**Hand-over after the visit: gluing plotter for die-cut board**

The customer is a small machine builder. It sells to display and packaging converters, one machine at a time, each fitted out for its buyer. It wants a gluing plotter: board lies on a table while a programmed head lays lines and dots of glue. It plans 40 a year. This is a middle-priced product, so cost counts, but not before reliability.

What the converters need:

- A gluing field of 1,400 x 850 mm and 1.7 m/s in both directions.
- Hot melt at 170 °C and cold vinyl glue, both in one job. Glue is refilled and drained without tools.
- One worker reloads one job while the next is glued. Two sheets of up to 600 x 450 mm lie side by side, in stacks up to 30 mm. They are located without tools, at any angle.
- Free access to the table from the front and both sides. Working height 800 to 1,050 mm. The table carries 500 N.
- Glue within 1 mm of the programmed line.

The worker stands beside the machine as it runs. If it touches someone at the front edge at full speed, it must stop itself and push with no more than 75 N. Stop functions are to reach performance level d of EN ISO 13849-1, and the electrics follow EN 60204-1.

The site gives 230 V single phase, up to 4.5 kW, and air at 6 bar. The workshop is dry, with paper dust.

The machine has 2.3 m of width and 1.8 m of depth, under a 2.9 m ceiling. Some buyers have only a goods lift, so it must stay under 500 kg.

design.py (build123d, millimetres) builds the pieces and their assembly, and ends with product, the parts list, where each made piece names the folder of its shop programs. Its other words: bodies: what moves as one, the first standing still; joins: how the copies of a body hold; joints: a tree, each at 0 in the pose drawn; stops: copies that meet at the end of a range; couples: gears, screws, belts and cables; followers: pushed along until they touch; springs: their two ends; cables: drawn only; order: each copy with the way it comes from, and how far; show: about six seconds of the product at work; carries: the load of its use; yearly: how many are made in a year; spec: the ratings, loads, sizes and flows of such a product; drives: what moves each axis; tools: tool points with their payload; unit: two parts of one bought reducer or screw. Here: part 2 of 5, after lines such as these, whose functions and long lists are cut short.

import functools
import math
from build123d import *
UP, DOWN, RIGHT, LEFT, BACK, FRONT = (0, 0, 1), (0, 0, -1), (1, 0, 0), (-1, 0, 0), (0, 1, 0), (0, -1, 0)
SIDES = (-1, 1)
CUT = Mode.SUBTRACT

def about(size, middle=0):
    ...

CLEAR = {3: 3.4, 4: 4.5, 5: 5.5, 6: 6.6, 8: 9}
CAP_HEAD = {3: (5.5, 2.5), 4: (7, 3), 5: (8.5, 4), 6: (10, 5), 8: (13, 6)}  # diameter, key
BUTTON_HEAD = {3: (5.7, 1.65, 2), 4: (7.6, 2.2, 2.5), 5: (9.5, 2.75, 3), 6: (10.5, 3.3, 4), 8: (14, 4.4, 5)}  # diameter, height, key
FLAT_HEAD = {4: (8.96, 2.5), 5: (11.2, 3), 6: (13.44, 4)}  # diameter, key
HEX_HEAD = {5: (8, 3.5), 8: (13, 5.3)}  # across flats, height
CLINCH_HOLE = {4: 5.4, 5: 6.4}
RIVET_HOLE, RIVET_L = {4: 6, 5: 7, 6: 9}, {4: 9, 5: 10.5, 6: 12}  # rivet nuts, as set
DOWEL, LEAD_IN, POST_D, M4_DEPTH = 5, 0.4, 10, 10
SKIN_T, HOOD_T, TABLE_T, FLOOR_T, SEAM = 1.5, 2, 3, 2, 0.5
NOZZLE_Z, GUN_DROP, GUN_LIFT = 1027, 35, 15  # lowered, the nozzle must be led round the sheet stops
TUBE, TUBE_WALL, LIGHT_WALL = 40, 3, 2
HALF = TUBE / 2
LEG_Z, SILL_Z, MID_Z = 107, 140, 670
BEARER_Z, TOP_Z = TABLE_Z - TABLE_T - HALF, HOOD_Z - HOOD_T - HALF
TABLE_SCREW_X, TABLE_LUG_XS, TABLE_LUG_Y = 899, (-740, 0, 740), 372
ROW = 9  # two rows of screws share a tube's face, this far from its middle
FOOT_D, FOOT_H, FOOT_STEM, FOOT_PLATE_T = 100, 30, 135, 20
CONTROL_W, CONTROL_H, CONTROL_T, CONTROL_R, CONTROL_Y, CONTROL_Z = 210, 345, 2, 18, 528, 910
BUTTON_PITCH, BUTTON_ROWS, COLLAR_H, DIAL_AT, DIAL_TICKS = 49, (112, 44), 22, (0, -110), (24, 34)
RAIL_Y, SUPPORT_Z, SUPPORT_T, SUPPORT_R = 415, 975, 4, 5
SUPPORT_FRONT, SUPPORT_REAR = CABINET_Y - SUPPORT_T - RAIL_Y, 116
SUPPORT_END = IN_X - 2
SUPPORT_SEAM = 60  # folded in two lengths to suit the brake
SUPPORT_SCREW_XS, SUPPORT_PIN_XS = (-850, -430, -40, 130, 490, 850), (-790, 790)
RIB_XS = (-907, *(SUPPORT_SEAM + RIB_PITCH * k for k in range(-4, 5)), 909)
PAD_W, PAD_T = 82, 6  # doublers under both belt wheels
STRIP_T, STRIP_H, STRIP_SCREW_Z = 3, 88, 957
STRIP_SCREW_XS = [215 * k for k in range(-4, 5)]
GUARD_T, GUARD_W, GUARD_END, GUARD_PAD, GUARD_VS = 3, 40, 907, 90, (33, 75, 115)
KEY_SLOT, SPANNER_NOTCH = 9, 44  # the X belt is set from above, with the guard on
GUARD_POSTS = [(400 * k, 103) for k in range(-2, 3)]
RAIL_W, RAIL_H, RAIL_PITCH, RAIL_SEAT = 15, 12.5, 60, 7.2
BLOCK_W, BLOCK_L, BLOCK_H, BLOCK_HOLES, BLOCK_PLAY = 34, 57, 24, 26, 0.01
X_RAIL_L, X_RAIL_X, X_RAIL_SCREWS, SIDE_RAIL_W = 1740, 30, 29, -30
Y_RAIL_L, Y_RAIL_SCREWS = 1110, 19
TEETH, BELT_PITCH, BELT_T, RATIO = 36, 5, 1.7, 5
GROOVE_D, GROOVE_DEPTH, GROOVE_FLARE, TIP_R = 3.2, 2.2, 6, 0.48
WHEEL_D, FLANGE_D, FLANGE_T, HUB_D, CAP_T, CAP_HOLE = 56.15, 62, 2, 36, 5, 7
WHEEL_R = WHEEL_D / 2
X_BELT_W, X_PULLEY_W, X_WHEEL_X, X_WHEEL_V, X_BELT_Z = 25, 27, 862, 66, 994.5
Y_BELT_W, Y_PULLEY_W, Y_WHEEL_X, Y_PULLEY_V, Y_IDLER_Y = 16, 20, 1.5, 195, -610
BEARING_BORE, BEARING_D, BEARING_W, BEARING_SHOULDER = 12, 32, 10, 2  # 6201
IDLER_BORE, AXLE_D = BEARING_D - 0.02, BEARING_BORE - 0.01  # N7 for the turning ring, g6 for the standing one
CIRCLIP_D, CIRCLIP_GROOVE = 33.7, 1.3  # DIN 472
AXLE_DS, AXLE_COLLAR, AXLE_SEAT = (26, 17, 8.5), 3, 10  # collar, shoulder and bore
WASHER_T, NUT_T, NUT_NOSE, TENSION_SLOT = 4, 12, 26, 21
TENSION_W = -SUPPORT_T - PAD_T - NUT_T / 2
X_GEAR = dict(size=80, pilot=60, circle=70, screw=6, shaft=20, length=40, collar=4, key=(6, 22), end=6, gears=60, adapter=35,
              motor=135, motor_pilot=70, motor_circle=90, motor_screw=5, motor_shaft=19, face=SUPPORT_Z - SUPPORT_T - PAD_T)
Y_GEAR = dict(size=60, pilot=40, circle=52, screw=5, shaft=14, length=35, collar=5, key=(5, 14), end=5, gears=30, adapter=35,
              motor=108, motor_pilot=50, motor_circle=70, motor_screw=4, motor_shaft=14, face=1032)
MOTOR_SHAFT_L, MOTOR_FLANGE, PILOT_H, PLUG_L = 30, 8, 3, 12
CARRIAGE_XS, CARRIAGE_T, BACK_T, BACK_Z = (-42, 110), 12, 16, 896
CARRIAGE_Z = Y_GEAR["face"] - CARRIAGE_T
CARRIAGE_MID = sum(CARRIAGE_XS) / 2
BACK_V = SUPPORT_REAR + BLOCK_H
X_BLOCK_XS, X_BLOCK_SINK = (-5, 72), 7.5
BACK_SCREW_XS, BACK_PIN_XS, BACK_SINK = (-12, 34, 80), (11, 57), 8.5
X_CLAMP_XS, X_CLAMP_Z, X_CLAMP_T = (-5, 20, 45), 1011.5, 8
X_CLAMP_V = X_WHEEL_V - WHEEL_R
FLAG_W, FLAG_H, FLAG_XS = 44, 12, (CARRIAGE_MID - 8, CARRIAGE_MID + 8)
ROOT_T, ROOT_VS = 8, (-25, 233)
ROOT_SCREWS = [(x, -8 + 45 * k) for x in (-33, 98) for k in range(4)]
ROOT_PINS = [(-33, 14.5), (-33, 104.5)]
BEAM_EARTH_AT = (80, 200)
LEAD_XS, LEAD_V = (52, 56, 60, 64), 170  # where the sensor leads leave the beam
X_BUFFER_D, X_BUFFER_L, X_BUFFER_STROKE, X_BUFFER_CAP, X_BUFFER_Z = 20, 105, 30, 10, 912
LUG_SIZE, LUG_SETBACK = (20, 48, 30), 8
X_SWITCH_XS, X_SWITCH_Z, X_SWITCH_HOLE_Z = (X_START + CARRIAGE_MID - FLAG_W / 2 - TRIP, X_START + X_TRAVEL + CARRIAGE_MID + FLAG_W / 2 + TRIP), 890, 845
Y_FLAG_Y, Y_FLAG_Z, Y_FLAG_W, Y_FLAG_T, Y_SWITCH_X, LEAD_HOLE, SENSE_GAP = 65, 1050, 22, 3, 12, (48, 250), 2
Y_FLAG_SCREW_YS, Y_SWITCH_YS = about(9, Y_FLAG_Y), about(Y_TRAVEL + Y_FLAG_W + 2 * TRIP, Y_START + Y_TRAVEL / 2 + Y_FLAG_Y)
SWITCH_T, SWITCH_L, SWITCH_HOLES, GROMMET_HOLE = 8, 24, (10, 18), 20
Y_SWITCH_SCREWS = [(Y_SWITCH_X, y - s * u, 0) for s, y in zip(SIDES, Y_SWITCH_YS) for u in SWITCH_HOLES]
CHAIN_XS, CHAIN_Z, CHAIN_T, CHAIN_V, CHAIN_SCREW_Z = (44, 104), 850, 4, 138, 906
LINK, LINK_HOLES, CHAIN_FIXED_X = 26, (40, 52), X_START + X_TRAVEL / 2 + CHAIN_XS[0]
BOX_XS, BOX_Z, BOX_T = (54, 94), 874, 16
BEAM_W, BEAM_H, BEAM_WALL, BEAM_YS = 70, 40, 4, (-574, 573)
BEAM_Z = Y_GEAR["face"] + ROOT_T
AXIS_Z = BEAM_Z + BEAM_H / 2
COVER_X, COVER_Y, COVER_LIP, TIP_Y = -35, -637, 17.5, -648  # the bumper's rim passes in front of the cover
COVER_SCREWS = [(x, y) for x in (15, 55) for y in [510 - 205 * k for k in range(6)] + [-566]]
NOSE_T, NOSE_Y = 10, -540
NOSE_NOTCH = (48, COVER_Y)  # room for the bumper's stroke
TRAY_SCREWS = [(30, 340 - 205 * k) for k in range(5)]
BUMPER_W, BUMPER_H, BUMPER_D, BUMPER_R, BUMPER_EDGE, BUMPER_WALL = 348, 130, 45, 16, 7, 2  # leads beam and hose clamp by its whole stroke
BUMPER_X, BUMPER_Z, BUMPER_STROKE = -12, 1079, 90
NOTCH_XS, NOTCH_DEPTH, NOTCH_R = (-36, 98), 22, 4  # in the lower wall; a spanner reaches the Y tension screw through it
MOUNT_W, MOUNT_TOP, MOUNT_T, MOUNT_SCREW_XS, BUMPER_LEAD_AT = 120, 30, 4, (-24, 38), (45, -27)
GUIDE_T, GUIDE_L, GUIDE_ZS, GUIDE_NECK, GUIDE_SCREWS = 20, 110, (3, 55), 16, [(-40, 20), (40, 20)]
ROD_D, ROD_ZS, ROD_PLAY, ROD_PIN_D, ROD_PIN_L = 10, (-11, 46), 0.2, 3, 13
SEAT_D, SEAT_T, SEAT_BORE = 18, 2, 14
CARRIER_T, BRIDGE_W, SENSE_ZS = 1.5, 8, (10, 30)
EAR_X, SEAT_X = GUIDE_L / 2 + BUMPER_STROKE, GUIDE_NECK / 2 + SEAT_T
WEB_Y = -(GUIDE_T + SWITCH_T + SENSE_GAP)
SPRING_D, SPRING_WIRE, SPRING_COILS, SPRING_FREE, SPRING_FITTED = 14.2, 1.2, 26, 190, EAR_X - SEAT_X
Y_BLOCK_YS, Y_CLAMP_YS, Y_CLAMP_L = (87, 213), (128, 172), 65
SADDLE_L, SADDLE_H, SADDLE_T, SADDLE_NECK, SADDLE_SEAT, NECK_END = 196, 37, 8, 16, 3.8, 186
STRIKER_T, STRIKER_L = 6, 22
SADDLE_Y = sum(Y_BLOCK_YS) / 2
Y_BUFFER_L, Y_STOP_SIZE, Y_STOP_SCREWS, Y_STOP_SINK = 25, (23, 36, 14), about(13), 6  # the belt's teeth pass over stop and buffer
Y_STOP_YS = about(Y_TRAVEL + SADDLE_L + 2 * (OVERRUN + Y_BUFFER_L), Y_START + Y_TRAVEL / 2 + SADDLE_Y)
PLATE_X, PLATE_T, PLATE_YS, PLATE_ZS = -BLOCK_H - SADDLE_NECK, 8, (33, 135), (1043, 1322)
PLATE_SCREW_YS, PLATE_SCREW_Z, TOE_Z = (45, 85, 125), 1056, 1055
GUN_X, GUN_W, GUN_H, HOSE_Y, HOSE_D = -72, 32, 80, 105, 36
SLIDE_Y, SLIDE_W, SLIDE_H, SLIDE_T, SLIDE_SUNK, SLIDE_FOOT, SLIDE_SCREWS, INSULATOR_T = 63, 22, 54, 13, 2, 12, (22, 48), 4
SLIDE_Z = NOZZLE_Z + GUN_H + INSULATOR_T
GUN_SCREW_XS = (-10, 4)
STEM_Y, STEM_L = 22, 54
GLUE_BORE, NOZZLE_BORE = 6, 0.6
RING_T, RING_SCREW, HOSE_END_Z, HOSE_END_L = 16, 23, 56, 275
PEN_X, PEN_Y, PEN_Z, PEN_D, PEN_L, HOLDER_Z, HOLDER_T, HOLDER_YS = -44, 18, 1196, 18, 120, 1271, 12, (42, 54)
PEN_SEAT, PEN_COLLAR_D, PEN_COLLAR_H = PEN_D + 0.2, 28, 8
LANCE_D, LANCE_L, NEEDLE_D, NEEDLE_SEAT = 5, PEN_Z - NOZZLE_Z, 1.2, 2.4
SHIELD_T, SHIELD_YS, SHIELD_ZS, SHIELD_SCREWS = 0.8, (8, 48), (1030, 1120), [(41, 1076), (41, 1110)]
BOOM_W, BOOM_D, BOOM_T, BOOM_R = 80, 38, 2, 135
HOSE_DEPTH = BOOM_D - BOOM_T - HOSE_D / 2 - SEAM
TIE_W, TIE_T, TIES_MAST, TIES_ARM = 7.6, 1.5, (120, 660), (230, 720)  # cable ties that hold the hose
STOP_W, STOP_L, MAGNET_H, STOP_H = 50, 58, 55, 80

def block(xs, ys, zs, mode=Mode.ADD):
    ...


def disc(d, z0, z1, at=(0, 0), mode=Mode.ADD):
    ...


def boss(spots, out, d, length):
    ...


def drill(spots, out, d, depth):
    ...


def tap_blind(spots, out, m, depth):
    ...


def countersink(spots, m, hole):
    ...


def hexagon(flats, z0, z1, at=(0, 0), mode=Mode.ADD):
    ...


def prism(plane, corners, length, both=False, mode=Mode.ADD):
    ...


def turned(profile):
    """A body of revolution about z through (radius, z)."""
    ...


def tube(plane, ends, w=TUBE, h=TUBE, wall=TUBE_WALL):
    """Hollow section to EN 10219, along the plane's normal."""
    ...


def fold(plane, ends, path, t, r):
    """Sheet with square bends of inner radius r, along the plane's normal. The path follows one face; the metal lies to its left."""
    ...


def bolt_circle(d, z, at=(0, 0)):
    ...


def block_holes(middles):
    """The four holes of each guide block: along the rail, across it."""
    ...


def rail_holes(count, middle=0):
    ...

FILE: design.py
# X axis

def guide_support(x0, x1):
    """A length of the folded support that carries both rails."""
    def here(spots):
        return [spot for spot in spots if x0 < spot[0] < x1]

    front_w, rear_w = BEARER_Z + ROW - SUPPORT_Z, MID_Z - SUPPORT_Z
    rail = rail_holes(X_RAIL_SCREWS, X_RAIL_X)
    with BuildPart() as support:
        fold(Plane.YZ, (x0, x1), [(SUPPORT_REAR, rear_w - HALF), (SUPPORT_REAR, 0), (SUPPORT_FRONT, 0), (SUPPORT_FRONT, BEARER_Z + SEAM - SUPPORT_Z)], SUPPORT_T, SUPPORT_R)
        top = [([(x, 0) for x in rail], 4), (GUARD_POSTS, 4), ([(X_WHEEL_X, X_WHEEL_V)], HUB_D + 4),
               ([spot[:2] for spot in bolt_circle(X_GEAR["circle"], 0, (X_WHEEL_X, X_WHEEL_V))], CLEAR[6])]
        front = [([(x, front_w) for x in SUPPORT_SCREW_XS], CLEAR[6]), ([(x, front_w) for x in SUPPORT_PIN_XS], 4),
                 ([(x, STRIP_SCREW_Z - SUPPORT_Z) for x in STRIP_SCREW_XS], 4)]
        rear = [([(x, SIDE_RAIL_W) for x in rail], 4), ([(x, rear_w) for x in SUPPORT_SCREW_XS], CLEAR[6]),
                ([(x, X_SWITCH_Z - u - SUPPORT_Z) for x in X_SWITCH_XS for u in SWITCH_HOLES], 3), ([(x, X_SWITCH_HOLE_Z - SUPPORT_Z) for x in X_SWITCH_XS], GROMMET_HOLE)]
        for spots, d in top:
            drill([(x, v, 0) for x, v in here(spots)], UP, d, SUPPORT_T)
        for holes, v, out in ((front, SUPPORT_FRONT, FRONT), (rear, SUPPORT_REAR, BACK)):
            for spots, d in holes:
                drill([(x, v, w) for x, w in here(spots)], out, d, SUPPORT_T)
        for spot in here([(-X_WHEEL_X, X_WHEEL_V)]):
            with BuildSketch(), Locations(spot):
                SlotOverall(TENSION_SLOT, CLEAR[8])
            extrude(amount=-SUPPORT_T, mode=CUT)
            block((x0, RIB_XS[0] - SUPPORT_T / 2), about(SPANNER_NOTCH, X_WHEEL_V), (-SUPPORT_T, 0), CUT)
    return support.part


def make_left_support():
    return guide_support(-SUPPORT_END, SUPPORT_SEAM)


def make_right_support():
    return guide_support(SUPPORT_SEAM, SUPPORT_END)


def make_support_rib():
    with BuildPart() as rib:
        block(about(SUPPORT_T), (SUPPORT_FRONT + SUPPORT_T + 0.3, SUPPORT_REAR - SUPPORT_T - 0.3), (BEARER_Z + HALF - SUPPORT_Z, -SUPPORT_T))
        chamfer(rib.edges().filter_by(Axis.X).group_by(Axis.Z)[-1], 8)
        drill([(SUPPORT_T / 2, X_WHEEL_V, TENSION_W)], RIGHT, CLEAR[5], SUPPORT_T)  # for the tension screw
    return rib.part


def make_drive_pad():
    with BuildPart() as pad:
        with BuildSketch():
            RectangleRounded(PAD_W, PAD_W, 5)
            Circle(X_GEAR["pilot"] / 2, mode=CUT)
        extrude(amount=PAD_T)
        drill(bolt_circle(X_GEAR["circle"], PAD_T), UP, CLEAR[6], PAD_T)
    return pad.part


def make_idler_pad():
    with BuildPart() as pad:
        with BuildSketch():
            RectangleRounded(PAD_W, PAD_W, 5)
            SlotOverall(TENSION_SLOT, CLEAR[8], mode=CUT)
        extrude(amount=-PAD_T)
    return pad.part


def make_table_lug():
    with BuildPart() as lug:
        block(about(40), (-12, RAIL_Y + SUPPORT_FRONT - TABLE_LUG_Y), (-PAD_T, 0))
        drill([(0, 0, 0)], UP, 4, PAD_T)
    return lug.part


def make_belt_guard():
    with BuildPart() as guard:
        block(about(2 * GUARD_END), (GUARD_VS[0], GUARD_VS[2]), (0, GUARD_T))
        block(about(2 * (GUARD_END - GUARD_PAD)), GUARD_VS[:2], (0, GUARD_T), CUT)
        fillet(guard.edges().filter_by(Axis.Z), 2)
        countersink([(x, v, GUARD_T) for x, v in GUARD_POSTS], 4, 5)
        with BuildSketch(), Locations((-X_WHEEL_X, X_WHEEL_V)):
            SlotOverall(TENSION_SLOT, KEY_SLOT)
        extrude(amount=GUARD_T, mode=CUT)
    return guard.part


def make_stop_lug():
    long, out, high = LUG_SIZE
    with BuildPart() as lug:
        block((0, long), (0, out), about(high))
        drill([(0, BLOCK_H + BACK_T / 2, 0)], LEFT, X_BUFFER_D, long)
    return lug.part


def make_carriage_top():
    edge = BACK_V + BACK_T / 2
    with BuildPart() as top:
        block(CARRIAGE_XS, (ROOT_VS[0] + 3, BACK_V + BACK_T + 4), (0, CARRIAGE_T))
        fillet(top.edges().filter_by(Axis.Z), 4)
        with Locations(*[(x, v, CARRIAGE_T) for x, v in block_holes(X_BLOCK_XS)]):
            CounterBoreHole(CLEAR[4] / 2, 4, X_BLOCK_SINK)
        with Locations(*[(x, edge, CARRIAGE_T) for x in BACK_SCREW_XS]):
            CounterBoreHole(CLEAR[8] / 2, 7, BACK_SINK)
        drill([(x, v, CARRIAGE_T) for x, v in ROOT_SCREWS], UP, 6, CARRIAGE_T)
        drill([(x, v, CARRIAGE_T) for x, v in ROOT_PINS + [(x, edge) for x in BACK_PIN_XS]], UP, DOWEL, CARRIAGE_T)
    return top.part


def make_carriage_back():
    """Hangs from the top plate, whose underside is z = 0."""
    low, rail = BACK_Z - CARRIAGE_Z, SUPPORT_Z + SIDE_RAIL_W - CARRIAGE_Z
    with BuildPart() as back:
        block(CARRIAGE_XS, (0, BACK_T), (low, 0))
        drill([(x, BACK_T, rail + w) for x, w in block_holes(X_BLOCK_XS)], BACK, CLEAR[4], BACK_T)
        drill([(x, BACK_T, CHAIN_SCREW_Z - CARRIAGE_Z) for x in BOX_XS], BACK, 5, BACK_T)
        tap_blind([(x, BACK_T / 2, 0) for x in BACK_SCREW_XS], UP, 8, 19)
        drill([(x, BACK_T / 2, 0) for x in BACK_PIN_XS], UP, DOWEL, 2 * DOWEL)
        with Locations(*[(x, BACK_T / 2, -2 * DOWEL) for x in BACK_PIN_XS]):  # the drill's point
            Cone(0, DOWEL / 2, 0.3 * DOWEL, align=(Align.CENTER, Align.CENTER, Align.MAX), mode=CUT)
        tap_blind([(x, BACK_T / 2, low) for x in FLAG_XS], DOWN, 4, M4_DEPTH)
    return back.part


def make_carriage_foot():
    """Stands on the top blocks; its leg is the fixed jaw of the belt clamp."""
    jaw, low = X_CLAMP_V - BELT_T, X_BELT_Z - X_BELT_W / 2 - 2 - CARRIAGE_Z
    x0, x1, step = X_BLOCK_XS[0] - 21, X_BLOCK_XS[1] + 20, X_CLAMP_XS[-1] + 9
    with BuildPart() as foot:
        prism(Plane.XY.offset(low), [(x0, -BLOCK_W / 2), (x1, -BLOCK_W / 2), (x1, 26), (step, 26), (step, jaw), (x0, jaw)], -low)
        fillet(foot.edges().filter_by(Axis.Z).sort_by_distance((step, 26, 0))[0], 8)
        block((x0, x1), (-BLOCK_W / 2, BLOCK_W / 2 + 3), (low, SUPPORT_Z + BLOCK_H - CARRIAGE_Z), CUT)
        drill([(x, v, 0) for x, v in block_holes(X_BLOCK_XS)], UP, CLEAR[4], -low)
        drill([(x, jaw, X_CLAMP_Z - CARRIAGE_Z) for x in X_CLAMP_XS], BACK, CLEAR[5], jaw + BLOCK_W / 2)
    return foot.part


def make_x_belt_clamp():
    """The belt lies on z = 0, along x; the heel bears on the fixed jaw."""
    top = CARRIAGE_Z - SEAM - X_BELT_Z
    with BuildPart() as clamp:
        block(about(70), (-X_BELT_W / 2 - 1, top), (-X_CLAMP_T, 0))
        block(about(70), (top - 3, top), (0, BELT_T))
        with BuildSketch(), Locations((0, -5)), GridLocations(BELT_PITCH, 1, 13, 1):
            SlotOverall(X_BELT_W + 12, GROOVE_D, rotation=90)
        extrude(amount=-GROOVE_DEPTH, mode=CUT)
        drill([(x - X_CLAMP_XS[1], X_CLAMP_Z - X_BELT_Z, 0) for x in X_CLAMP_XS], UP, 5, X_CLAMP_T)
    return clamp.part


def make_switch_flag():
    with BuildPart() as flag:
        block(about(FLAG_W), (SUPPORT_REAR + SWITCH_T + SENSE_GAP - BACK_V, BACK_T), (-FLAG_H, 0))
        drill([(x - CARRIAGE_MID, BACK_T / 2, 0) for x in FLAG_XS], UP, CLEAR[4], FLAG_H)
    return flag.part


def make_chain_bracket():
    """Lies on the carriage's back at y = 0; the chain hangs under z = 0."""
    link = CHAIN_V - BACK_V - BACK_T
    with BuildPart() as bracket:
        fold(Plane.YZ, CHAIN_XS, [(link - 10, 0), (CHAIN_T, 0), (CHAIN_T, CHAIN_SCREW_Z + 9 - CHAIN_Z)], CHAIN_T, CHAIN_T)
        drill([(x, 0, CHAIN_SCREW_Z - CHAIN_Z) for x in BOX_XS], FRONT, CLEAR[5], CHAIN_T)
        drill([(x, 0, BOX_Z - CHAIN_Z) for x in BOX_XS], FRONT, 4, CHAIN_T)
        drill([(CHAIN_XS[0] + x, link, 0) for x in LINK_HOLES], DOWN, 4, CHAIN_T)
    return bracket.part


# Wheels of both belts

def keyway_reach(gear):
    return gear["shaft"] / 2 + gear["key"][0] / 2 - 0.2  # DIN 6885


X_PULLEY_SEAT = X_BELT_Z - X_PULLEY_W / 2 - X_GEAR["face"]
Y_PULLEY_SEAT = AXIS_Z - Y_PULLEY_W / 2 - Y_GEAR["face"]


def belt_groove():
    """A round root and two flaring flanks, open toward +x."""
    flank = Vector(1, 0).rotate(Axis.Z, GROOVE_FLARE)
    foot = flank.rotate(Axis.Z, 90) * GROOVE_D / 2
    mouth = foot + flank * GROOVE_DEPTH
    with BuildSketch() as groove:
        with BuildLine():
            ThreePointArc(foot, (-GROOVE_D / 2, 0), (foot.X, -foot.Y))
            Polyline((foot.X, -foot.Y), (mouth.X, -mouth.Y), mouth, foot)
        make_face()
    return groove.sketch


def make_pulley(gear, width, seat):
    """A stock pulley with two flanges; its hub stands on the shaft's collar."""
    low = gear["collar"] - seat
    groove = belt_groove()
    with BuildPart() as wheel:
        with BuildSketch() as teeth:
            Circle(WHEEL_R)
            with PolarLocations(WHEEL_R - GROOVE_DEPTH + GROOVE_D / 2, TEETH):
                add(groove, mode=CUT)
            fillet([tip for tip in teeth.vertices() if Vector(tip).length > WHEEL_R - 0.01], TIP_R)
        extrude(amount=width)
        disc(FLANGE_D, -FLANGE_T, 0)
        disc(FLANGE_D, width, width + FLANGE_T)
        disc(HUB_D + 8, width, width + FLANGE_T, mode=CUT)
        disc(HUB_D, low, 0)
        disc(gear["shaft"], low, width, mode=CUT)
        block((0, keyway_reach(gear)), about(gear["key"][0]), (low, width), CUT)
    return wheel.part


def make_pulley_cap():
    """The end washer that holds a pulley on its shaft."""
    with BuildPart() as cap:
        disc(HUB_D, 0, CAP_T)
        countersink([(0, 0, CAP_T)], 6, CAP_HOLE)
    return cap.part


def idler(ends, track):
    """z = 0 is the shoulder under the two bearings; a DIN 472 ring lies over them."""
    seat, rim = IDLER_BORE / 2, FLANGE_D / 2
    with BuildPart() as wheel:
        turned([(seat - BEARING_SHOULDER, ends[0]), (rim, ends[0]), (rim, track[0]), (WHEEL_R, track[0]), (WHEEL_R, track[1]), (rim, track[1]), (rim, ends[1]),
                (seat + LEAD_IN, ends[1]), (seat, ends[1] - LEAD_IN), (seat, 0), (seat - BEARING_SHOULDER, 0)])
        disc(CIRCLIP_D, 2 * BEARING_W, 2 * BEARING_W + CIRCLIP_GROOVE, mode=CUT)
    return wheel.part


X_TRACK = about(X_PULLEY_W, X_BELT_Z - SUPPORT_Z - AXLE_SEAT)
Y_TRACK = about(Y_PULLEY_W, AXIS_Z - BEAM_Z - AXLE_SEAT)


def make_x_idler():
    return idler((X_TRACK[0] - FLANGE_T, X_TRACK[1] + FLANGE_T), X_TRACK)


def make_y_idler():
    return idler((Y_TRACK[0] - 3, Y_TRACK[1] + 3), Y_TRACK)


def make_idler_axle():
    collar, shoulder, bore = (d / 2 for d in AXLE_DS)
    seat, top = AXLE_D / 2, AXLE_SEAT + 2 * BEARING_W - SEAM
    with BuildPart() as axle:
        turned([(bore, 0), (collar, 0), (collar, AXLE_COLLAR), (shoulder, AXLE_COLLAR), (shoulder, AXLE_SEAT), (seat, AXLE_SEAT),
                (seat, top - LEAD_IN), (seat - LEAD_IN, top), (bore, top)])
    return axle.part


def make_axle_washer():
    with BuildPart() as washer:
        disc(AXLE_DS[1], 0, WASHER_T)
        disc(AXLE_DS[2], 0, WASHER_T, mode=CUT)
    return washer.part


def make_tension_nut():
    with BuildPart() as nut:
        block((-14, NUT_NOSE), about(24), (-NUT_T, 0))
        drill([(0, 0, 0)], UP, 8, NUT_T)
        tap_blind([(NUT_NOSE, 0, -NUT_T / 2)], RIGHT, 5, 16)
    return nut.part


# Beam: its underside is z = 0

def make_beam_tube():
    with BuildPart() as beam:
        tube(Plane((BEAM_W / 2, 0, BEAM_H / 2), UP, BACK), BEAM_YS, BEAM_H, BEAM_W, BEAM_WALL)
        drill([(0, y, BEAM_H / 2) for y in rail_holes(Y_RAIL_SCREWS)], LEFT, 4, BEAM_WALL)
        drill([(0, y + s * Y_STOP_SIZE[2] / 2, BEAM_H / 2 + z) for s, y in zip(SIDES, Y_STOP_YS) for z in Y_STOP_SCREWS], LEFT, 5, BEAM_WALL)
        drill([(x, y, BEAM_H) for x, y in COVER_SCREWS], UP, 4, BEAM_WALL)
        drill([(x, y, 0) for x, y in TRAY_SCREWS], DOWN, 4, BEAM_WALL)
        drill(Y_SWITCH_SCREWS, DOWN, 3, BEAM_WALL)
        drill([(*LEAD_HOLE, 0)], DOWN, GROMMET_HOLE, BEAM_WALL)
    return beam.part


def make_root_plate():
    (x0, x1), (v0, v1) = CARRIAGE_XS, ROOT_VS
    with BuildPart() as plate:
        prism(Plane.XY.offset(-ROOT_T), [(x0, v0), (x1, v0), (x1, v1 - 40), (x1 - 40, v1), (x0, v1)], ROOT_T)
        fillet(plate.edges().filter_by(Axis.Z), 4)
        countersink([(x, v, 0) for x, v in ROOT_SCREWS], 6, CLEAR[6])
        drill([(x, v, 0) for x, v in ROOT_PINS], UP, DOWEL, ROOT_T)
        drill([(Y_WHEEL_X, Y_PULLEY_V, 0)], UP, Y_GEAR["pilot"], ROOT_T)
        drill(bolt_circle(Y_GEAR["circle"], 0, (Y_WHEEL_X, Y_PULLEY_V)), UP, CLEAR[5], ROOT_T)
        drill([(sum(LEAD_XS) / 4, LEAD_V + 3, 0)], UP, 22, ROOT_T)
        drill([(*BEAM_EARTH_AT, 0)], UP, 6, ROOT_T)
    return plate.part


def make_nose_plate():
    """The idler stands at y = 0."""
    corner = (NOSE_NOTCH[0], NOSE_NOTCH[1] - Y_IDLER_Y, 0)
    with BuildPart() as plate:
        block((COVER_X, BEAM_W), (TIP_Y - Y_IDLER_Y, NOSE_Y - Y_IDLER_Y), (-NOSE_T, 0))
        block((corner[0], BEAM_W), (TIP_Y - Y_IDLER_Y, corner[1]), (-NOSE_T, 0), CUT)
        fillet(plate.edges().filter_by(Axis.Z).sort_by_distance(corner)[0], 6)
        with BuildSketch(), Locations((Y_WHEEL_X, 0)):
            SlotOverall(TENSION_SLOT, NOSE_T, rotation=90)
        extrude(amount=-NOSE_T, mode=CUT)
        tap_blind([(x, TIP_Y - Y_IDLER_Y, -NOSE_T / 2) for x in MOUNT_SCREW_XS], FRONT, 5, 10)
    return plate.part


def make_beam_cover():
    with BuildPart() as cover:
        fold(Plane.ZX, (COVER_Y, BEAM_YS[1]), [(SKIN_T - COVER_LIP, COVER_X), (SKIN_T, COVER_X), (SKIN_T, BEAM_W)], SKIN_T, SKIN_T)
        drill([(x, y, SKIN_T) for x, y in COVER_SCREWS], UP, CLEAR[4], SKIN_T)
    return cover.part


def make_beam_tray():
    with BuildPart() as tray:
        fold(Plane.ZX, (NOSE_Y + 6, RAIL_Y + ROOT_VS[0] - 4), [(-NOSE_T, COVER_X), (0, COVER_X), (0, BEAM_W), (-NOSE_T, BEAM_W)], SKIN_T, SKIN_T)
        drill([(x, y, 0) for x, y in TRAY_SCREWS], UP, CLEAR[4], SKIN_T)
        drill([(*LEAD_HOLE, 0)], UP, GROMMET_HOLE + 8, SKIN_T)
        drill(Y_SWITCH_SCREWS, UP, CLEAR[3], SKIN_T)
    return tray.part


def make_y_stop():
    """Lies on the beam at x = 0; the buffer is glued on z = 0."""
    out, high, thick = Y_STOP_SIZE
    with BuildPart() as stop:
        block((0, out), about(high), (-thick, 0))
        spots = [(out, y, -thick / 2) for y in Y_STOP_SCREWS]
        drill(spots, RIGHT, CLEAR[5], out)
        drill(spots, RIGHT, 10, Y_STOP_SINK)
    return stop.part


def make_y_buffer():
    """Straddles the rail's end, and is squeezed along z."""
    out, high, _ = Y_STOP_SIZE
    with BuildPart() as buffer:
        with BuildSketch() as outline:
            with Locations((out / 2, 0)):
                Rectangle(out - 2, high)
            Rectangle(2 * RAIL_H + 1, RAIL_W + 1, mode=CUT)
            fillet(outline.vertices(), 1)
        extrude(amount=Y_BUFFER_L)
    return buffer.part


# Bumper: y = 0 is the front of its mounting plate

def make_bumper_mount():
    nose = BEAM_Z - NOSE_T / 2 - BUMPER_Z
    with BuildPart() as mount:
        block(about(MOUNT_W), (0, MOUNT_T), (nose - NOSE_T / 2 - NUT_T, MOUNT_TOP))
        fillet(mount.edges().filter_by(Axis.Y), 10)
        drill([(x - BUMPER_X, 0, nose) for x in MOUNT_SCREW_XS] + [(x, 0, z) for x, z in GUIDE_SCREWS], FRONT, CLEAR[5], MOUNT_T)
        drill([(Y_WHEEL_X - BUMPER_X, 0, nose - (NOSE_T + NUT_T) / 2)], FRONT, CLEAR[5], MOUNT_T)  # for the tension screw
        drill([(BUMPER_LEAD_AT[0], 0, BUMPER_LEAD_AT[1])], FRONT, GROMMET_HOLE, MOUNT_T)
    return mount.part


def make_bumper_guide():
    """The bar guides the upper rod; the neck under it stops both spring seats."""
    with BuildPart() as guide:
        block(about(GUIDE_L), (-GUIDE_T, 0), GUIDE_ZS)
        block(about(GUIDE_NECK), (-GUIDE_T, 0), (ROD_ZS[0] - GUIDE_T / 2, GUIDE_ZS[0]))
        fillet(guide.edges().filter_by(Axis.Y).group_by(Axis.Z)[1].sort_by(Axis.X)[1:3], 4.5)
        drill([(GUIDE_NECK / 2, -GUIDE_T / 2, ROD_ZS[0])], RIGHT, SEAT_BORE, GUIDE_NECK)
        drill([(GUIDE_L / 2, -GUIDE_T / 2, ROD_ZS[1])], RIGHT, ROD_D + ROD_PLAY, GUIDE_L)
        drill([(x, -GUIDE_T, z) for x, z in GUIDE_SCREWS], FRONT, 5, GUIDE_T)
        tap_blind([(x, -GUIDE_T, z) for x in SWITCH_HOLES for z in SENSE_ZS], FRONT, 3, 9)
    return guide.part


def make_bumper_carrier():
    """Both sensors see the bridge between its windows, and lose it at a push from either side."""
    out, window = EAR_X + CARRIER_T, BUMPER_STROKE + 10
    with BuildPart() as carrier:
        fold(Plane.XY, (ROD_ZS[0] - 8, ROD_ZS[1] + 8), [(-out, -2), (-out, WEB_Y - CARRIER_T), (out, WEB_Y - CARRIER_T), (out, -2)], CARRIER_T, CARRIER_T)
        drill([(out, -GUIDE_T / 2, z) for z in ROD_ZS], RIGHT, CLEAR[4], 2 * out)
        with BuildSketch(Plane.XZ.offset(-WEB_Y)), Locations(*[(s * (BRIDGE_W + window) / 2, sum(SENSE_ZS) / 2) for s in SIDES]):
            RectangleRounded(window, SENSE_ZS[1] - SENSE_ZS[0] + 20, 3)
        extrude(amount=CARRIER_T, mode=CUT)
    return carrier.part


def make_bumper_rod():
    """The lower rod takes a cross pin, which lifts one spring seat or the other off the guide."""
    with BuildPart() as rod:
        disc(ROD_D, -EAR_X, EAR_X)
        chamfer(rod.edges().filter_by(GeomType.CIRCLE), LEAD_IN)
        for s in SIDES:
            tap_blind([(0, 0, s * EAR_X)], (0, 0, s), 4, M4_DEPTH)
        drill([(0, ROD_D / 2, 0)], BACK, ROD_PIN_D, ROD_D)
    return rod.part


def make_spring_seat():
    """Its flange lies on the guide's neck at z = 0; its spigot reaches the rod's cross pin."""
    bore, spigot, low = (ROD_D + ROD_PLAY) / 2, (SEAT_BORE - ROD_PLAY) / 2, (ROD_PIN_D - GUIDE_NECK) / 2
    with BuildPart() as seat:
        turned([(bore, low), (spigot - LEAD_IN, low), (spigot, low + LEAD_IN), (spigot, 0), (SEAT_D / 2, 0), (SEAT_D / 2, SEAT_T), (bore, SEAT_T)])
    return seat.part


def make_bumper_spring():
    with BuildPart() as spring:
        disc(SPRING_D, 0, SPRING_FITTED)
        disc(SPRING_D - 2 * SPRING_WIRE, 0, SPRING_FITTED, mode=CUT)
    return spring.part


def bumper_form(inset, below=0):
    """The bumper's shape, its open rim at z = 0; 3 degrees of draft."""
    slope, top = math.tan(math.radians(3)), BUMPER_D - inset
    with BuildPart() as form:
        for z in (-below, top):
            less = inset + z * slope
            with BuildSketch(Plane.XY.offset(z)):
                RectangleRounded(BUMPER_W - 2 * less, BUMPER_H - 2 * less, BUMPER_R - less)
        loft(ruled=True)
        fillet(form.edges().group_by(Axis.Z)[-1], BUMPER_EDGE - inset)
    return form.part


def make_bumper_shell():
    with BuildPart() as shell:
        add(bumper_form(0))
        add(bumper_form(BUMPER_WALL, 1), mode=CUT)
        with BuildSketch(Plane.XZ), Locations((sum(NOTCH_XS) / 2, 0)):
            RectangleRounded(NOTCH_XS[1] - NOTCH_XS[0], 2 * NOTCH_DEPTH, NOTCH_R)
        extrude(amount=BUMPER_H, mode=CUT)
    return shell.part


# Head

def saddle_screws():
    """Along the rail from the saddle's middle, and across it: the blocks' eight, then the belt clamp's four."""
    return block_holes([y - SADDLE_Y for y in Y_BLOCK_YS]) + [(y - SADDLE_Y, s * BLOCK_HOLES / 2) for y in Y_CLAMP_YS for s in SIDES]


def make_saddle():
    """Lies on the blocks at x = 0; its neck passes between the beam's cover and tray, and its strikers meet the buffers ahead of the blocks."""
    ys, zs = about(SADDLE_L), about(SADDLE_H)
    with BuildPart() as saddle:
        block((-SADDLE_T, STRIKER_L), ys, zs)
        block((0, STRIKER_L), about(SADDLE_L - 2 * STRIKER_T), zs, CUT)
        block((-SADDLE_NECK, -SADDLE_T), (PLATE_YS[0] - SADDLE_Y, NECK_END - SADDLE_Y), (zs[0], 2))
        block((BLOCK_H + Y_WHEEL_X - WHEEL_R - BELT_T, STRIKER_L), ys, about(Y_BELT_W + 0.6), CUT)
        spots = [(-SADDLE_NECK, y, z) for y, z in saddle_screws()]
        drill(spots, LEFT, CLEAR[4], SADDLE_NECK)
        drill(spots, LEFT, 7.5, SADDLE_NECK - SADDLE_SEAT)
        drill([(-SADDLE_NECK, y - SADDLE_Y, PLATE_SCREW_Z - AXIS_Z) for y in PLATE_SCREW_YS], LEFT, 5, SADDLE_NECK)
    return saddle.part


def make_y_belt_clamp():
    """Lies on the saddle at z = 0; the toothed rib takes six teeth of each end of the belt."""
    rib = WHEEL_R - Y_WHEEL_X - BLOCK_H
    with BuildPart() as clamp:
        block(about(Y_CLAMP_L), about(BLOCK_W + 1), (-6, 0))
        block(about(Y_CLAMP_L), about(Y_BELT_W), (0, rib))
        with BuildSketch(Plane.XY.offset(rib)), GridLocations(BELT_PITCH, 1, 12, 1):
            Rectangle(GROOVE_D, Y_BELT_W)
        extrude(amount=-GROOVE_DEPTH, mode=CUT)
        drill([(u, v, 0) for u, v in saddle_screws()[8:]], UP, 4, 6)
    return clamp.part


def make_head_flag():
    """Lies on the head plate at x = 0, and reaches under the beam to the limit sensors."""
    low = BEAM_Z - SKIN_T - SWITCH_T - SENSE_GAP - Y_FLAG_Z
    with BuildPart() as flag:
        fold(Plane.ZX, about(Y_FLAG_W), [(6, 0), (low, 0), (low, Y_SWITCH_X + 7 - PLATE_X + PLATE_T)], Y_FLAG_T, Y_FLAG_T)
        drill([(0, y - Y_FLAG_Y, 0) for y in Y_FLAG_SCREW_YS], RIGHT, CLEAR[4], Y_FLAG_T)
    return flag.part


def make_head_plate():
    """Lies on the saddle at x = 0; z = 0 is the foot of the gun slide as it stands."""
    def left(spots):
        return [(-PLATE_T, y, z - SLIDE_Z) for y, z in spots]

    travel, shift = GUN_LIFT + GUN_DROP, (GUN_LIFT - GUN_DROP) / 2
    with BuildPart() as plate:
        block((-PLATE_T, 0), PLATE_YS, [z - SLIDE_Z for z in PLATE_ZS])
        block((-PLATE_T, 0), (PEN_Y - 6, PLATE_YS[0]), (PLATE_ZS[0] - SLIDE_Z, TOE_Z - SLIDE_Z))  # steadies the cold nozzle
        corners = plate.edges().filter_by(Axis.X).sort_by_distance((0, PLATE_YS[0], TOE_Z - SLIDE_Z))
        fillet(corners[1:], 3)
        fillet(plate.edges().filter_by(Axis.X).sort_by_distance(corners[0].center())[0], 6)
        drill([(PEN_X - PLATE_X, PEN_Y, PLATE_ZS[0] - SLIDE_Z)], DOWN, CLEAR[LANCE_D], TOE_Z - PLATE_ZS[0])
        with BuildSketch(Plane.YZ.offset(-PLATE_T)), Locations((SLIDE_Y, SLIDE_H / 2 + shift)):  # the gun slide's groove and slot
            RectangleRounded(SLIDE_W, SLIDE_H + travel + 12, 5.5)
        extrude(amount=SLIDE_SUNK, mode=CUT)
        with BuildSketch(Plane.YZ), Locations((SLIDE_Y, sum(SLIDE_SCREWS) / 2 + shift)):
            SlotOverall(SLIDE_SCREWS[1] - SLIDE_SCREWS[0] + travel + 6, CLEAR[6], rotation=90)
        extrude(amount=-PLATE_T, mode=CUT)
        drill(left([(y, PLATE_SCREW_Z) for y in PLATE_SCREW_YS]), LEFT, CLEAR[5], PLATE_T)
        drill(left([(HOSE_Y + s * RING_SCREW, PLATE_ZS[1] - RING_T / 2) for s in SIDES]), LEFT, CLEAR[4], PLATE_T)
        drill(left([(y, HOLDER_Z) for y in HOLDER_YS] + [(y, Y_FLAG_Z) for y in Y_FLAG_SCREW_YS] + SHIELD_SCREWS), LEFT, 4, PLATE_T)
    return plate.part


def make_gun_slide():
    """The gun's middle plane is x = 0."""
    back = PLATE_X - PLATE_T + SLIDE_SUNK - GUN_X
    with BuildPart() as slide:
        block((-GUN_W / 2, back), about(SLIDE_W - 0.1), (0, SLIDE_FOOT))
        block((back - SLIDE_T, back), about(SLIDE_W - 0.1), (0, SLIDE_H))
        fillet(slide.edges().filter_by(Axis.Y).sort_by_distance((back - SLIDE_T, 0, SLIDE_FOOT))[0], 4.5)
        drill([(x, 0, SLIDE_FOOT) for x in GUN_SCREW_XS], UP, CLEAR[5], SLIDE_FOOT)
        drill([(back, 0, z) for z in SLIDE_SCREWS], RIGHT, 6, SLIDE_T)
    return slide.part


def make_insulator():
    with BuildPart() as insulator:
        with BuildSketch():
            RectangleRounded(GUN_W, 16, 2)
            with Locations(*[(x, 0) for x in GUN_SCREW_XS]):
                Circle(CLEAR[5] / 2, mode=CUT)
        extrude(amount=INSULATOR_T)
    return insulator.part

def make_heat_shield():
    """Bright sheet between the hot gun and the cold nozzle; it lies on the head plate at x = 0."""
    with BuildPart() as shield:
        with BuildSketch(Plane.YZ) as outline:
            with Locations((SHIELD_YS[0], 0)):
                Rectangle(SHIELD_YS[1] - SHIELD_YS[0], SHIELD_ZS[1] - SHIELD_ZS[0], align=(Align.MIN, Align.MIN))
            with Locations((SHIELD_YS[1], 0)):
                Rectangle(20, 2 * (PLATE_SCREW_Z + 8 - SHIELD_ZS[0]), mode=CUT)  # clears the plate's screw
            fillet(outline.vertices(), 2)
            with Locations(*[(y, z - SHIELD_ZS[0]) for y, z in SHIELD_SCREWS]):
                Circle(CLEAR[4] / 2, mode=CUT)
        extrude(amount=-SHIELD_T)
    return shield.part


EYE_R = PLATE_X - PLATE_T - GUN_X


def half_eye(side):
    """The hose's eye is split, so that the cuff is laid in with its leads on."""
    block((0, side * EYE_R), about(2 * RING_SCREW + 10), (-RING_T, 0))
    disc(HOSE_D + 0.5, -RING_T, 0, mode=CUT)


def make_hose_bracket():
    with BuildPart() as bracket:
        half_eye(1)
        drill([(EYE_R, s * RING_SCREW, -RING_T / 2) for s in SIDES], RIGHT, CLEAR[4], EYE_R)
    return bracket.part


def make_hose_cap():
    with BuildPart() as cap:
        half_eye(-1)
        fillet(cap.edges().filter_by(Axis.Z).group_by(Axis.X)[0], 14)
        tap_blind([(0, s * RING_SCREW, -RING_T / 2) for s in SIDES], RIGHT, 4, M4_DEPTH)
    return cap.part


def make_set_collar():
    """Set on the cold gun and resting on its holder, it keeps the nozzle's height."""
    with BuildPart() as collar:
        disc(PEN_COLLAR_D, 0, PEN_COLLAR_H)
        disc(PEN_SEAT, 0, PEN_COLLAR_H, mode=CUT)
        drill([(0, -PEN_COLLAR_D / 2, PEN_COLLAR_H / 2)], FRONT, 4, PEN_COLLAR_D / 2)
    return collar.part


def make_cold_gun_holder():
    tail, half = PLATE_X - PEN_X, 14
    with BuildPart() as holder:
        block((-half, half), (-half - 2, half - 2), about(HOLDER_T))
        block((tail, half), (0, HOLDER_YS[1] + 7 - PEN_Y), about(HOLDER_T))
        fillet(holder.edges().filter_by(Axis.Z), 3)
        disc(PEN_SEAT, *about(HOLDER_T), mode=CUT)
        drill([(half, y - PEN_Y, 0) for y in HOLDER_YS], RIGHT, CLEAR[4], half - tail)
        drill([(0, -half - 2, 0)], FRONT, 4, half)
    return holder.part


# Bought parts

@functools.cache
def make_cap_screw(m, length):
    head, key = CAP_HEAD[m]
    with BuildPart() as screw:
        disc(m, -length, 0)
        disc(head, 0, m)
        hexagon(key, 0.45 * m, m, mode=CUT)
    return screw.part


@functools.cache
def make_button_screw(m, length):
    head, high, key = BUTTON_HEAD[m]
    with BuildPart() as screw:
        turned([(0, -length), (m / 2, -length), (m / 2, 0), (head / 2, 0), (head / 2, 0.15 * high), (0.45 * head, 0.4 * high), (0.33 * head, high), (0, high)])
        hexagon(key, 0.4 * high, high, mode=CUT)
    return screw.part


@functools.cache
def make_countersunk_screw(m, length):
    head, key = FLAT_HEAD[m]
    with BuildPart() as screw:
        turned([(0, -length), (m / 2, -length), (m / 2, (m - head) / 2), (head / 2, 0), (0, 0)])
        hexagon(key, -0.44 * m, 0, mode=CUT)
    return screw.part


@functools.cache
def make_hexagon_screw(m, length):
    flats, high = HEX_HEAD[m]
    with BuildPart() as screw:
        disc(m, -length, 0)
        hexagon(flats, 0, high)
    return screw.part


def make_set_screw(m, length):
    with BuildPart() as screw:
        turned([(0, -length), (0.3 * m, -length), (m / 2, 0.2 * m - length), (m / 2, 0), (0, 0)])
        hexagon(m / 2, -m / 2, 0, mode=CUT)
    return screw.part


def make_nut(m, flats, high, collar=0):
    with BuildPart() as nut:
        hexagon(flats, 0, high)
        disc(flats - 1, 0, high + collar)
        disc(m, 0, high + collar, mode=CUT)
    return nut.part


def make_ring(bore, outside, high):
    """A washer, or one ring of a ball bearing."""
    with BuildPart() as ring:
        disc(outside, 0, high)
        disc(bore, 0, high, mode=CUT)
    return ring.part


def make_pin(d, length):
    with BuildPart() as pin:
        disc(d, 0, length)
        chamfer(pin.edges().filter_by(GeomType.CIRCLE), d / 10)
    return pin.part


def make_spring_pin(d, length):
    """As fitted; free, it is 0.2 to 0.5 larger."""
    with BuildPart() as pin:
        add(make_pin(d, length))
        disc(0.6 * d, 0, length, mode=CUT)
    return pin.part


def make_clinch_nut(m, body):
    shank = CLINCH_HOLE[m]
    with BuildPart() as nut:
        turned([(m / 2, -0.9), (shank / 2, -0.9), (shank / 2, 0), (body / 2, 0), (body / 2, 2), (m / 2, 2)])
    return nut.part


def make_guard_post():
    with BuildPart() as post:
        hexagon(7, 0, GUARD_W)
        disc(4, -6, 0)
        drill([(0, 0, GUARD_W)], UP, 4, M4_DEPTH)
    return post.part


def make_rivet_nut(m):
    """As set in a tube's wall; its low head is drawn flush."""
    r, length = RIVET_HOLE[m] / 2, RIVET_L[m]
    with BuildPart() as nut:
        turned([(r - 0.6, 0), (r, 0), (r, -TUBE_WALL), (r + 0.8, -TUBE_WALL), (r + 0.8, -TUBE_WALL - 1.2), (r, -TUBE_WALL - 1.2),
                (r, -length), (m / 2, -length), (m / 2, m + 1 - length), (r - 0.6, m + 1 - length)])
    return nut.part


def make_hose_tie():
    """Round the hose and through two slots in the boom's floor; z = 0 is the boom's outer face."""
    with BuildPart() as tie:  # without its locking head
        with BuildSketch(Plane.XZ):
            for t, mode in ((TIE_T, Mode.ADD), (0, CUT)):
                with Locations((0, -HOSE_DEPTH)):
                    Circle(HOSE_D / 2 + t, mode=mode)
                    Rectangle(HOSE_D + 2 * t, BOOM_D - HOSE_DEPTH + t, align=(Align.CENTER, Align.MAX), mode=mode)
        extrude(amount=TIE_W / 2, both=True)
    return tie.part


def make_circlip():
    with BuildPart() as clip:
        disc(CIRCLIP_D, 0, 1.2)
        disc(28, 0, 1.2, mode=CUT)
        block((0, 20), about(6), (0, 1.2), CUT)
    return clip.part


def make_thumb_screw():
    with BuildPart() as screw:
        disc(4, -10, 0)
        disc(12, 0, 4)
    return screw.part


def make_levelling_foot():
    with BuildPart() as foot:
        turned([(0, 0), (FOOT_D / 2 - 2, 0), (FOOT_D / 2 - 2, 4), (FOOT_D / 2, 4), (FOOT_D / 2, 10), (FOOT_D / 2 - 6, 14), (16, FOOT_H - 6), (12, FOOT_H), (8, FOOT_H), (8, FOOT_STEM), (0, FOOT_STEM)])
        hexagon(17, FOOT_H, FOOT_H + 10)
    return foot.part


def rail_section(play=0):
    half = [(RAIL_W / 2 + play, 0), (RAIL_W / 2 + play, 5), (RAIL_W / 2 - 2 + play, 7), (RAIL_W / 2 - 2 + play, 8), (RAIL_W / 2 + play, 10), (RAIL_W / 2 + play, RAIL_H + play)]
    return half + [(-y, z) for y, z in half[::-1]]


def make_rail(length, screws):
    with BuildPart() as rail:
        prism(Plane.YZ, rail_section(), length, both=True)
        with Locations(*[(x, 0, RAIL_H) for x in rail_holes(screws)]):
            CounterBoreHole(CLEAR[4] / 2, 7.5 / 2, RAIL_H - RAIL_SEAT)
    return rail.part


@functools.cache
def make_guide_block():
    with BuildPart() as runner:
        block(about(40), about(BLOCK_W), (4.5, BLOCK_H))
        block(about(BLOCK_L), about(BLOCK_W - 1), (4.5, BLOCK_H - 1))  # end caps with wipers
        prism(Plane.YZ, rail_section(BLOCK_PLAY), BLOCK_L, both=True, mode=CUT)
        drill([(x, y, BLOCK_H) for x, y in block_holes([0])], UP, 4, 6)
    return runner.part


def make_belt(centres, width):
    with BuildPart() as belt:  # an open length whose ends meet in the clamp; drawn closed and without its teeth
        with BuildSketch():
            SlotCenterToCenter(centres, WHEEL_D + 2 * BELT_T)
            SlotCenterToCenter(centres, WHEEL_D, mode=CUT)
        extrude(amount=width / 2, both=True)
    return belt.part


def motor_face(gear):
    """Gearmotors are measured from the reducer's output flange."""
    return -gear["gears"] - gear["adapter"]


def motor_plugs(gear):
    """The mouths of the power and encoder sockets."""
    return [(gear["size"] / 2 + PLUG_L, 0, motor_face(gear) - gear["motor"] + z) for z in (41, 13)]


def hub_screw(gear, y=4):
    """Where the screw crosses the slit of the reducer's clamping hub."""
    return [(gear["motor_shaft"] / 2 + 3.2, y, motor_face(gear) + 12)]


def key_middle(gear):
    return gear["length"] - 2 - gear["key"][1] / 2


def key_outline(gear):
    with BuildSketch(Plane.YZ.offset(keyway_reach(gear) - 0.3 - gear["key"][0])) as outline, Locations((0, key_middle(gear))):
        SlotOverall(gear["key"][1], gear["key"][0], rotation=90)
    return outline.sketch


def make_reducer(gear):
    size, face = gear["size"], motor_face(gear)
    with BuildPart() as case:
        block(about(size), about(size), (face, -gear["gears"]))
        chamfer(case.edges().filter_by(Axis.Z), 3)
        disc(size - 1, -gear["gears"], 0)
        disc(gear["pilot"] - 0.04, 0, PILOT_H)
        disc(gear["shaft"] + 5.06, -12, PILOT_H, mode=CUT)
        disc(gear["pilot"] - 4, face, -12, mode=CUT)
        disc(gear["motor_pilot"], face, face + PILOT_H + 1, mode=CUT)
        drill(bolt_circle(gear["circle"], 0), UP, gear["screw"], 11)
        drill(bolt_circle(gear["motor_circle"], face), DOWN, gear["motor_screw"], 11)
        drill(hub_screw(gear, size / 2), BACK, 8, size / 2)
    return case.part


def make_reducer_output(gear):
    with BuildPart() as shaft:
        disc(gear["shaft"] - 0.02, 0, gear["length"])
        chamfer(shaft.edges().sort_by(Axis.Z)[-1], 1)
        disc(gear["shaft"] + 5, -12.05, gear["collar"])
        disc(gear["pilot"] - 4.06, 5 - gear["gears"], -12.05)  # planet carrier
        extrude(key_outline(gear), gear["shaft"], dir=RIGHT, mode=CUT)
        drill([(0, 0, gear["length"])], UP, gear["end"], 14)
    return shaft.part


def make_reducer_input(gear):
    face = motor_face(gear)
    with BuildPart() as sun:
        disc(gear["pilot"] - 4.06, face + 18, 4.95 - gear["gears"])
        disc(gear["motor_shaft"] + 14, face + 6, face + 18)  # slit clamping hub
        disc(gear["motor_shaft"], face, face + MOTOR_SHAFT_L + 1, mode=CUT)
        block((0, gear["pilot"]), about(1), (face, face + 18), CUT)
        drill(hub_screw(gear, 20), BACK, 7.5, 16)
        drill(hub_screw(gear), BACK, CLEAR[4], 4)
        drill(hub_screw(gear), BACK, 4, 20)
    return sun.part


def make_key(gear):
    with BuildPart() as key:
        extrude(key_outline(gear), gear["key"][0], dir=RIGHT)
    return key.part


def make_motor(gear):
    size, face = gear["size"], motor_face(gear)
    end = face - gear["motor"]
    with BuildPart() as motor:
        block(about(size), about(size), (end, face - MOTOR_FLANGE))
        chamfer(motor.edges().filter_by(Axis.Z), 0.3 * size)
        block(about(size), about(size), (face - MOTOR_FLANGE, face))
        disc(gear["motor_pilot"] - 0.04, face, face + PILOT_H)
        boss(motor_plugs(gear), LEFT, 18, PLUG_L)
        disc(gear["motor_shaft"] + 0.06, face - 15, face + PILOT_H, mode=CUT)
        disc(size / 2 + 1, end + 29.95, face - 14.95, mode=CUT)
        drill(bolt_circle(gear["motor_circle"], face), UP, CLEAR[gear["motor_screw"]], MOTOR_FLANGE)
    return motor.part


def make_rotor(gear):
    face = motor_face(gear)
    with BuildPart() as rotor:
        disc(gear["motor_shaft"], face - 15, face + MOTOR_SHAFT_L)
        disc(gear["size"] / 2, face - gear["motor"] + 30, face - 15)
    return rotor.part


def make_x_buffer():
    """The shock absorber's threaded body; its rod comes out at z = 0."""
    with BuildPart() as body:
        disc(X_BUFFER_D, -X_BUFFER_L, 0)
        disc(6.05, -8, 0, mode=CUT)
        disc(12.05, -15 - X_BUFFER_STROKE, -8, mode=CUT)
    return body.part


def make_x_buffer_rod():
    with BuildPart() as rod:
        disc(12, -14, -8)
        disc(6, -8, X_BUFFER_STROKE)
        disc(X_BUFFER_D - 2, X_BUFFER_STROKE, X_BUFFER_STROKE + X_BUFFER_CAP)
    return rod.part


@functools.cache
def make_inductive_switch():
    with BuildPart() as switch:
        block((-6, SWITCH_L), about(14), (0, SWITCH_T))
        with Locations(*[(x, 0, SWITCH_T) for x in SWITCH_HOLES]):
            CounterBoreHole(CLEAR[3] / 2, 3, SWITCH_T / 2)
    return switch.part


def make_chain_end():
    with BuildPart() as link:
        block((0, 30), about(LINK), (0, LINK))
        block((0, 30), about(LINK - 4), (2, LINK - 2), CUT)
        block((0, LINK_HOLES[1] + 6), about(LINK), (0, 2))
        drill([(x, 0, 2) for x in LINK_HOLES], UP, CLEAR[4], 2)
    return link.part


def make_sensor_box():
    with BuildPart() as box:
        block(CHAIN_XS, (0, BOX_T), about(22))
        drill([(x, BOX_T, 0) for x in BOX_XS], BACK, CLEAR[4], BOX_T)
    return box.part


def make_hot_gun():
    """The nozzle's tip is the origin."""
    with BuildPart() as gun:
        prism(Plane.YZ, [(11, 9), (40, 11), (71, 26), (71, GUN_H), (11, GUN_H)], GUN_W, both=True)  # heated body
        block(about(22), about(22), (9, 62))  # needle module
        boss([(s * 6, -11, 28) for s in SIDES], FRONT, 5.5, 3)  # its screws
        turned([(0, 0), (1, 0), (5, 5), (5, 9), (0, 9)])
        disc(18, 62, 76)
        hexagon(8, 76, 84)
        boss([(0, 71, 40)], BACK, 14, HOSE_Y - 71)  # hose elbow
        block(about(20), about(20, HOSE_Y), (29, 52))
        disc(14, 52, 68, (0, HOSE_Y))
        drill([(x, SLIDE_Y, GUN_H) for x in GUN_SCREW_XS], UP, 5, 12)
        drill([(0, STEM_Y, GUN_H)], UP, 8, 10)
        drill([(0, HOSE_Y, 68)], UP, GLUE_BORE, 28 + GLUE_BORE / 2)  # the glue's way, with the needle lifted
        drill([(0, HOSE_Y, 40)], BACK, GLUE_BORE - 1, HOSE_Y)
        disc(GLUE_BORE, 5, 44, mode=CUT)
        disc(NOZZLE_BORE, 0, 5, mode=CUT)
    return gun.part


def make_air_valve():
    """Stands on its stainless stem, clear of the gun's heat."""
    with BuildPart() as valve:
        block(about(22), (-22, 28), (STEM_L, STEM_L + 40))
        block(about(22), (-22, 5), (STEM_L + 28, STEM_L + 40), CUT)
        fillet(valve.edges().filter_by(Axis.X), 2)
        disc(12, STEM_L + 28, STEM_L + 40, (0, -9))  # silencer
        boss([(0, 28, STEM_L + 21)], BACK, 12, 8)  # push-in fitting
        drill([(0, 0, STEM_L)], DOWN, 8, 10)
        drill([(0, 18, STEM_L + 40)], UP, 8, 10)
    return valve.part


def make_air_stem():
    with BuildPart() as stem:
        hexagon(11, 0, STEM_L)
        disc(8, -8, STEM_L + 8)
        disc(4, -8, STEM_L + 8, mode=CUT)
    return stem.part


def make_valve_coil():
    with BuildPart() as coil:
        block(about(18), (-10, 34), (0, 18))
        block(about(16), (18, 34), (18, 30))  # plug
        hexagon(10, 18, 24)
        disc(8, -8, 0)
    return coil.part


def make_hose_end(length):
    """Swivel nut and stiff cuff; the leads and tubes of the bundle leave through the cuff."""
    with BuildPart() as end:
        hexagon(19, 0, 22)
        turned([(0, 22), (8, 22), (8, 26), (HOSE_D / 2, 34), (HOSE_D / 2, length), (0, length)])
        disc(14, 0, 12, mode=CUT)
        disc(GLUE_BORE, 0, length, mode=CUT)
    return end.part


def make_cold_gun():
    with BuildPart() as gun:
        turned([(0, 0), (5, 0), (PEN_D / 2, 6), (PEN_D / 2, PEN_L), (0, PEN_L)])
        drill([(0, 0, 0)], DOWN, LANCE_D, 10)
        disc(NEEDLE_D, NEEDLE_SEAT - LANCE_L, 10)  # the needle shuts in the nozzle's tip
        drill([(0, 0, PEN_L)], UP, 8, 10)
    return gun.part


def make_cold_nozzle():
    with BuildPart() as nozzle:
        turned([(0.25, 0), (0.8, 0), (LANCE_D / 2, 6), (LANCE_D / 2, LANCE_L + 8), (1.5, LANCE_L + 8), (1.5, 6), (NEEDLE_D / 2, NEEDLE_SEAT), (0.25, 1)])
    return nozzle.part


def make_stroke_adjuster():
    with BuildPart() as adjuster:
        turned([(0, -8), (4, -8), (4, 0), (PEN_D / 2, 0), (PEN_D / 2, 10), (7, 12), (6, 46), (3, 55), (0, 55)])
    return adjuster.part


@functools.cache
def make_magnetic_base():
    with BuildPart() as base:
        with BuildSketch():
            RectangleRounded(STOP_W, STOP_L, 2)
        extrude(amount=MAGNET_H)
        prism(Plane.XZ, [(-14, 0), (14, 0), (0, 8)], STOP_L, both=True, mode=CUT)
        block(about(STOP_W - 8), (0, STOP_L / 2 + 1), (10, MAGNET_H - 4))  # switch plate
        boss([(0, STOP_L / 2, 30)], BACK, 28, 5)  # on and off knob
        prism(Plane.XZ.offset(-STOP_L / 2 - 16), [(-14, 23), (-9, 17), (14, 37), (9, 43)], 12)
        drill([(0, 0, MAGNET_H)], UP, 8, 12)
    return base.part


def make_mushroom_stop():
    with BuildPart() as stop:
        turned([(0, -40), (10, -40), (10, -16), (11, -16), (11, COLLAR_H), (14, COLLAR_H), (14, 27), (16, 28), (16, 40), (12, 44), (0, 45)])
    return stop.part


def make_stop_collar():
    with BuildPart() as collar:
        turned([(11.15, 0), (30, 0), (30, 1), (17, 3), (15, COLLAR_H), (11.15, COLLAR_H)])
    return collar.part


@functools.cache
def make_panel_button():
    with BuildPart() as button:
        turned([(0, -38), (7, -38), (7, -14), (8, -14), (8, 0), (10.5, 0), (10.5, 5), (8.5, 6), (8.5, 9), (6, 10), (0, 10)])
    return button.part


def make_potentiometer():
    with BuildPart() as pot:
        disc(24, -38, -CONTROL_T)
        disc(10, -CONTROL_T, 7)
        disc(6, 7, 17)
    return pot.part
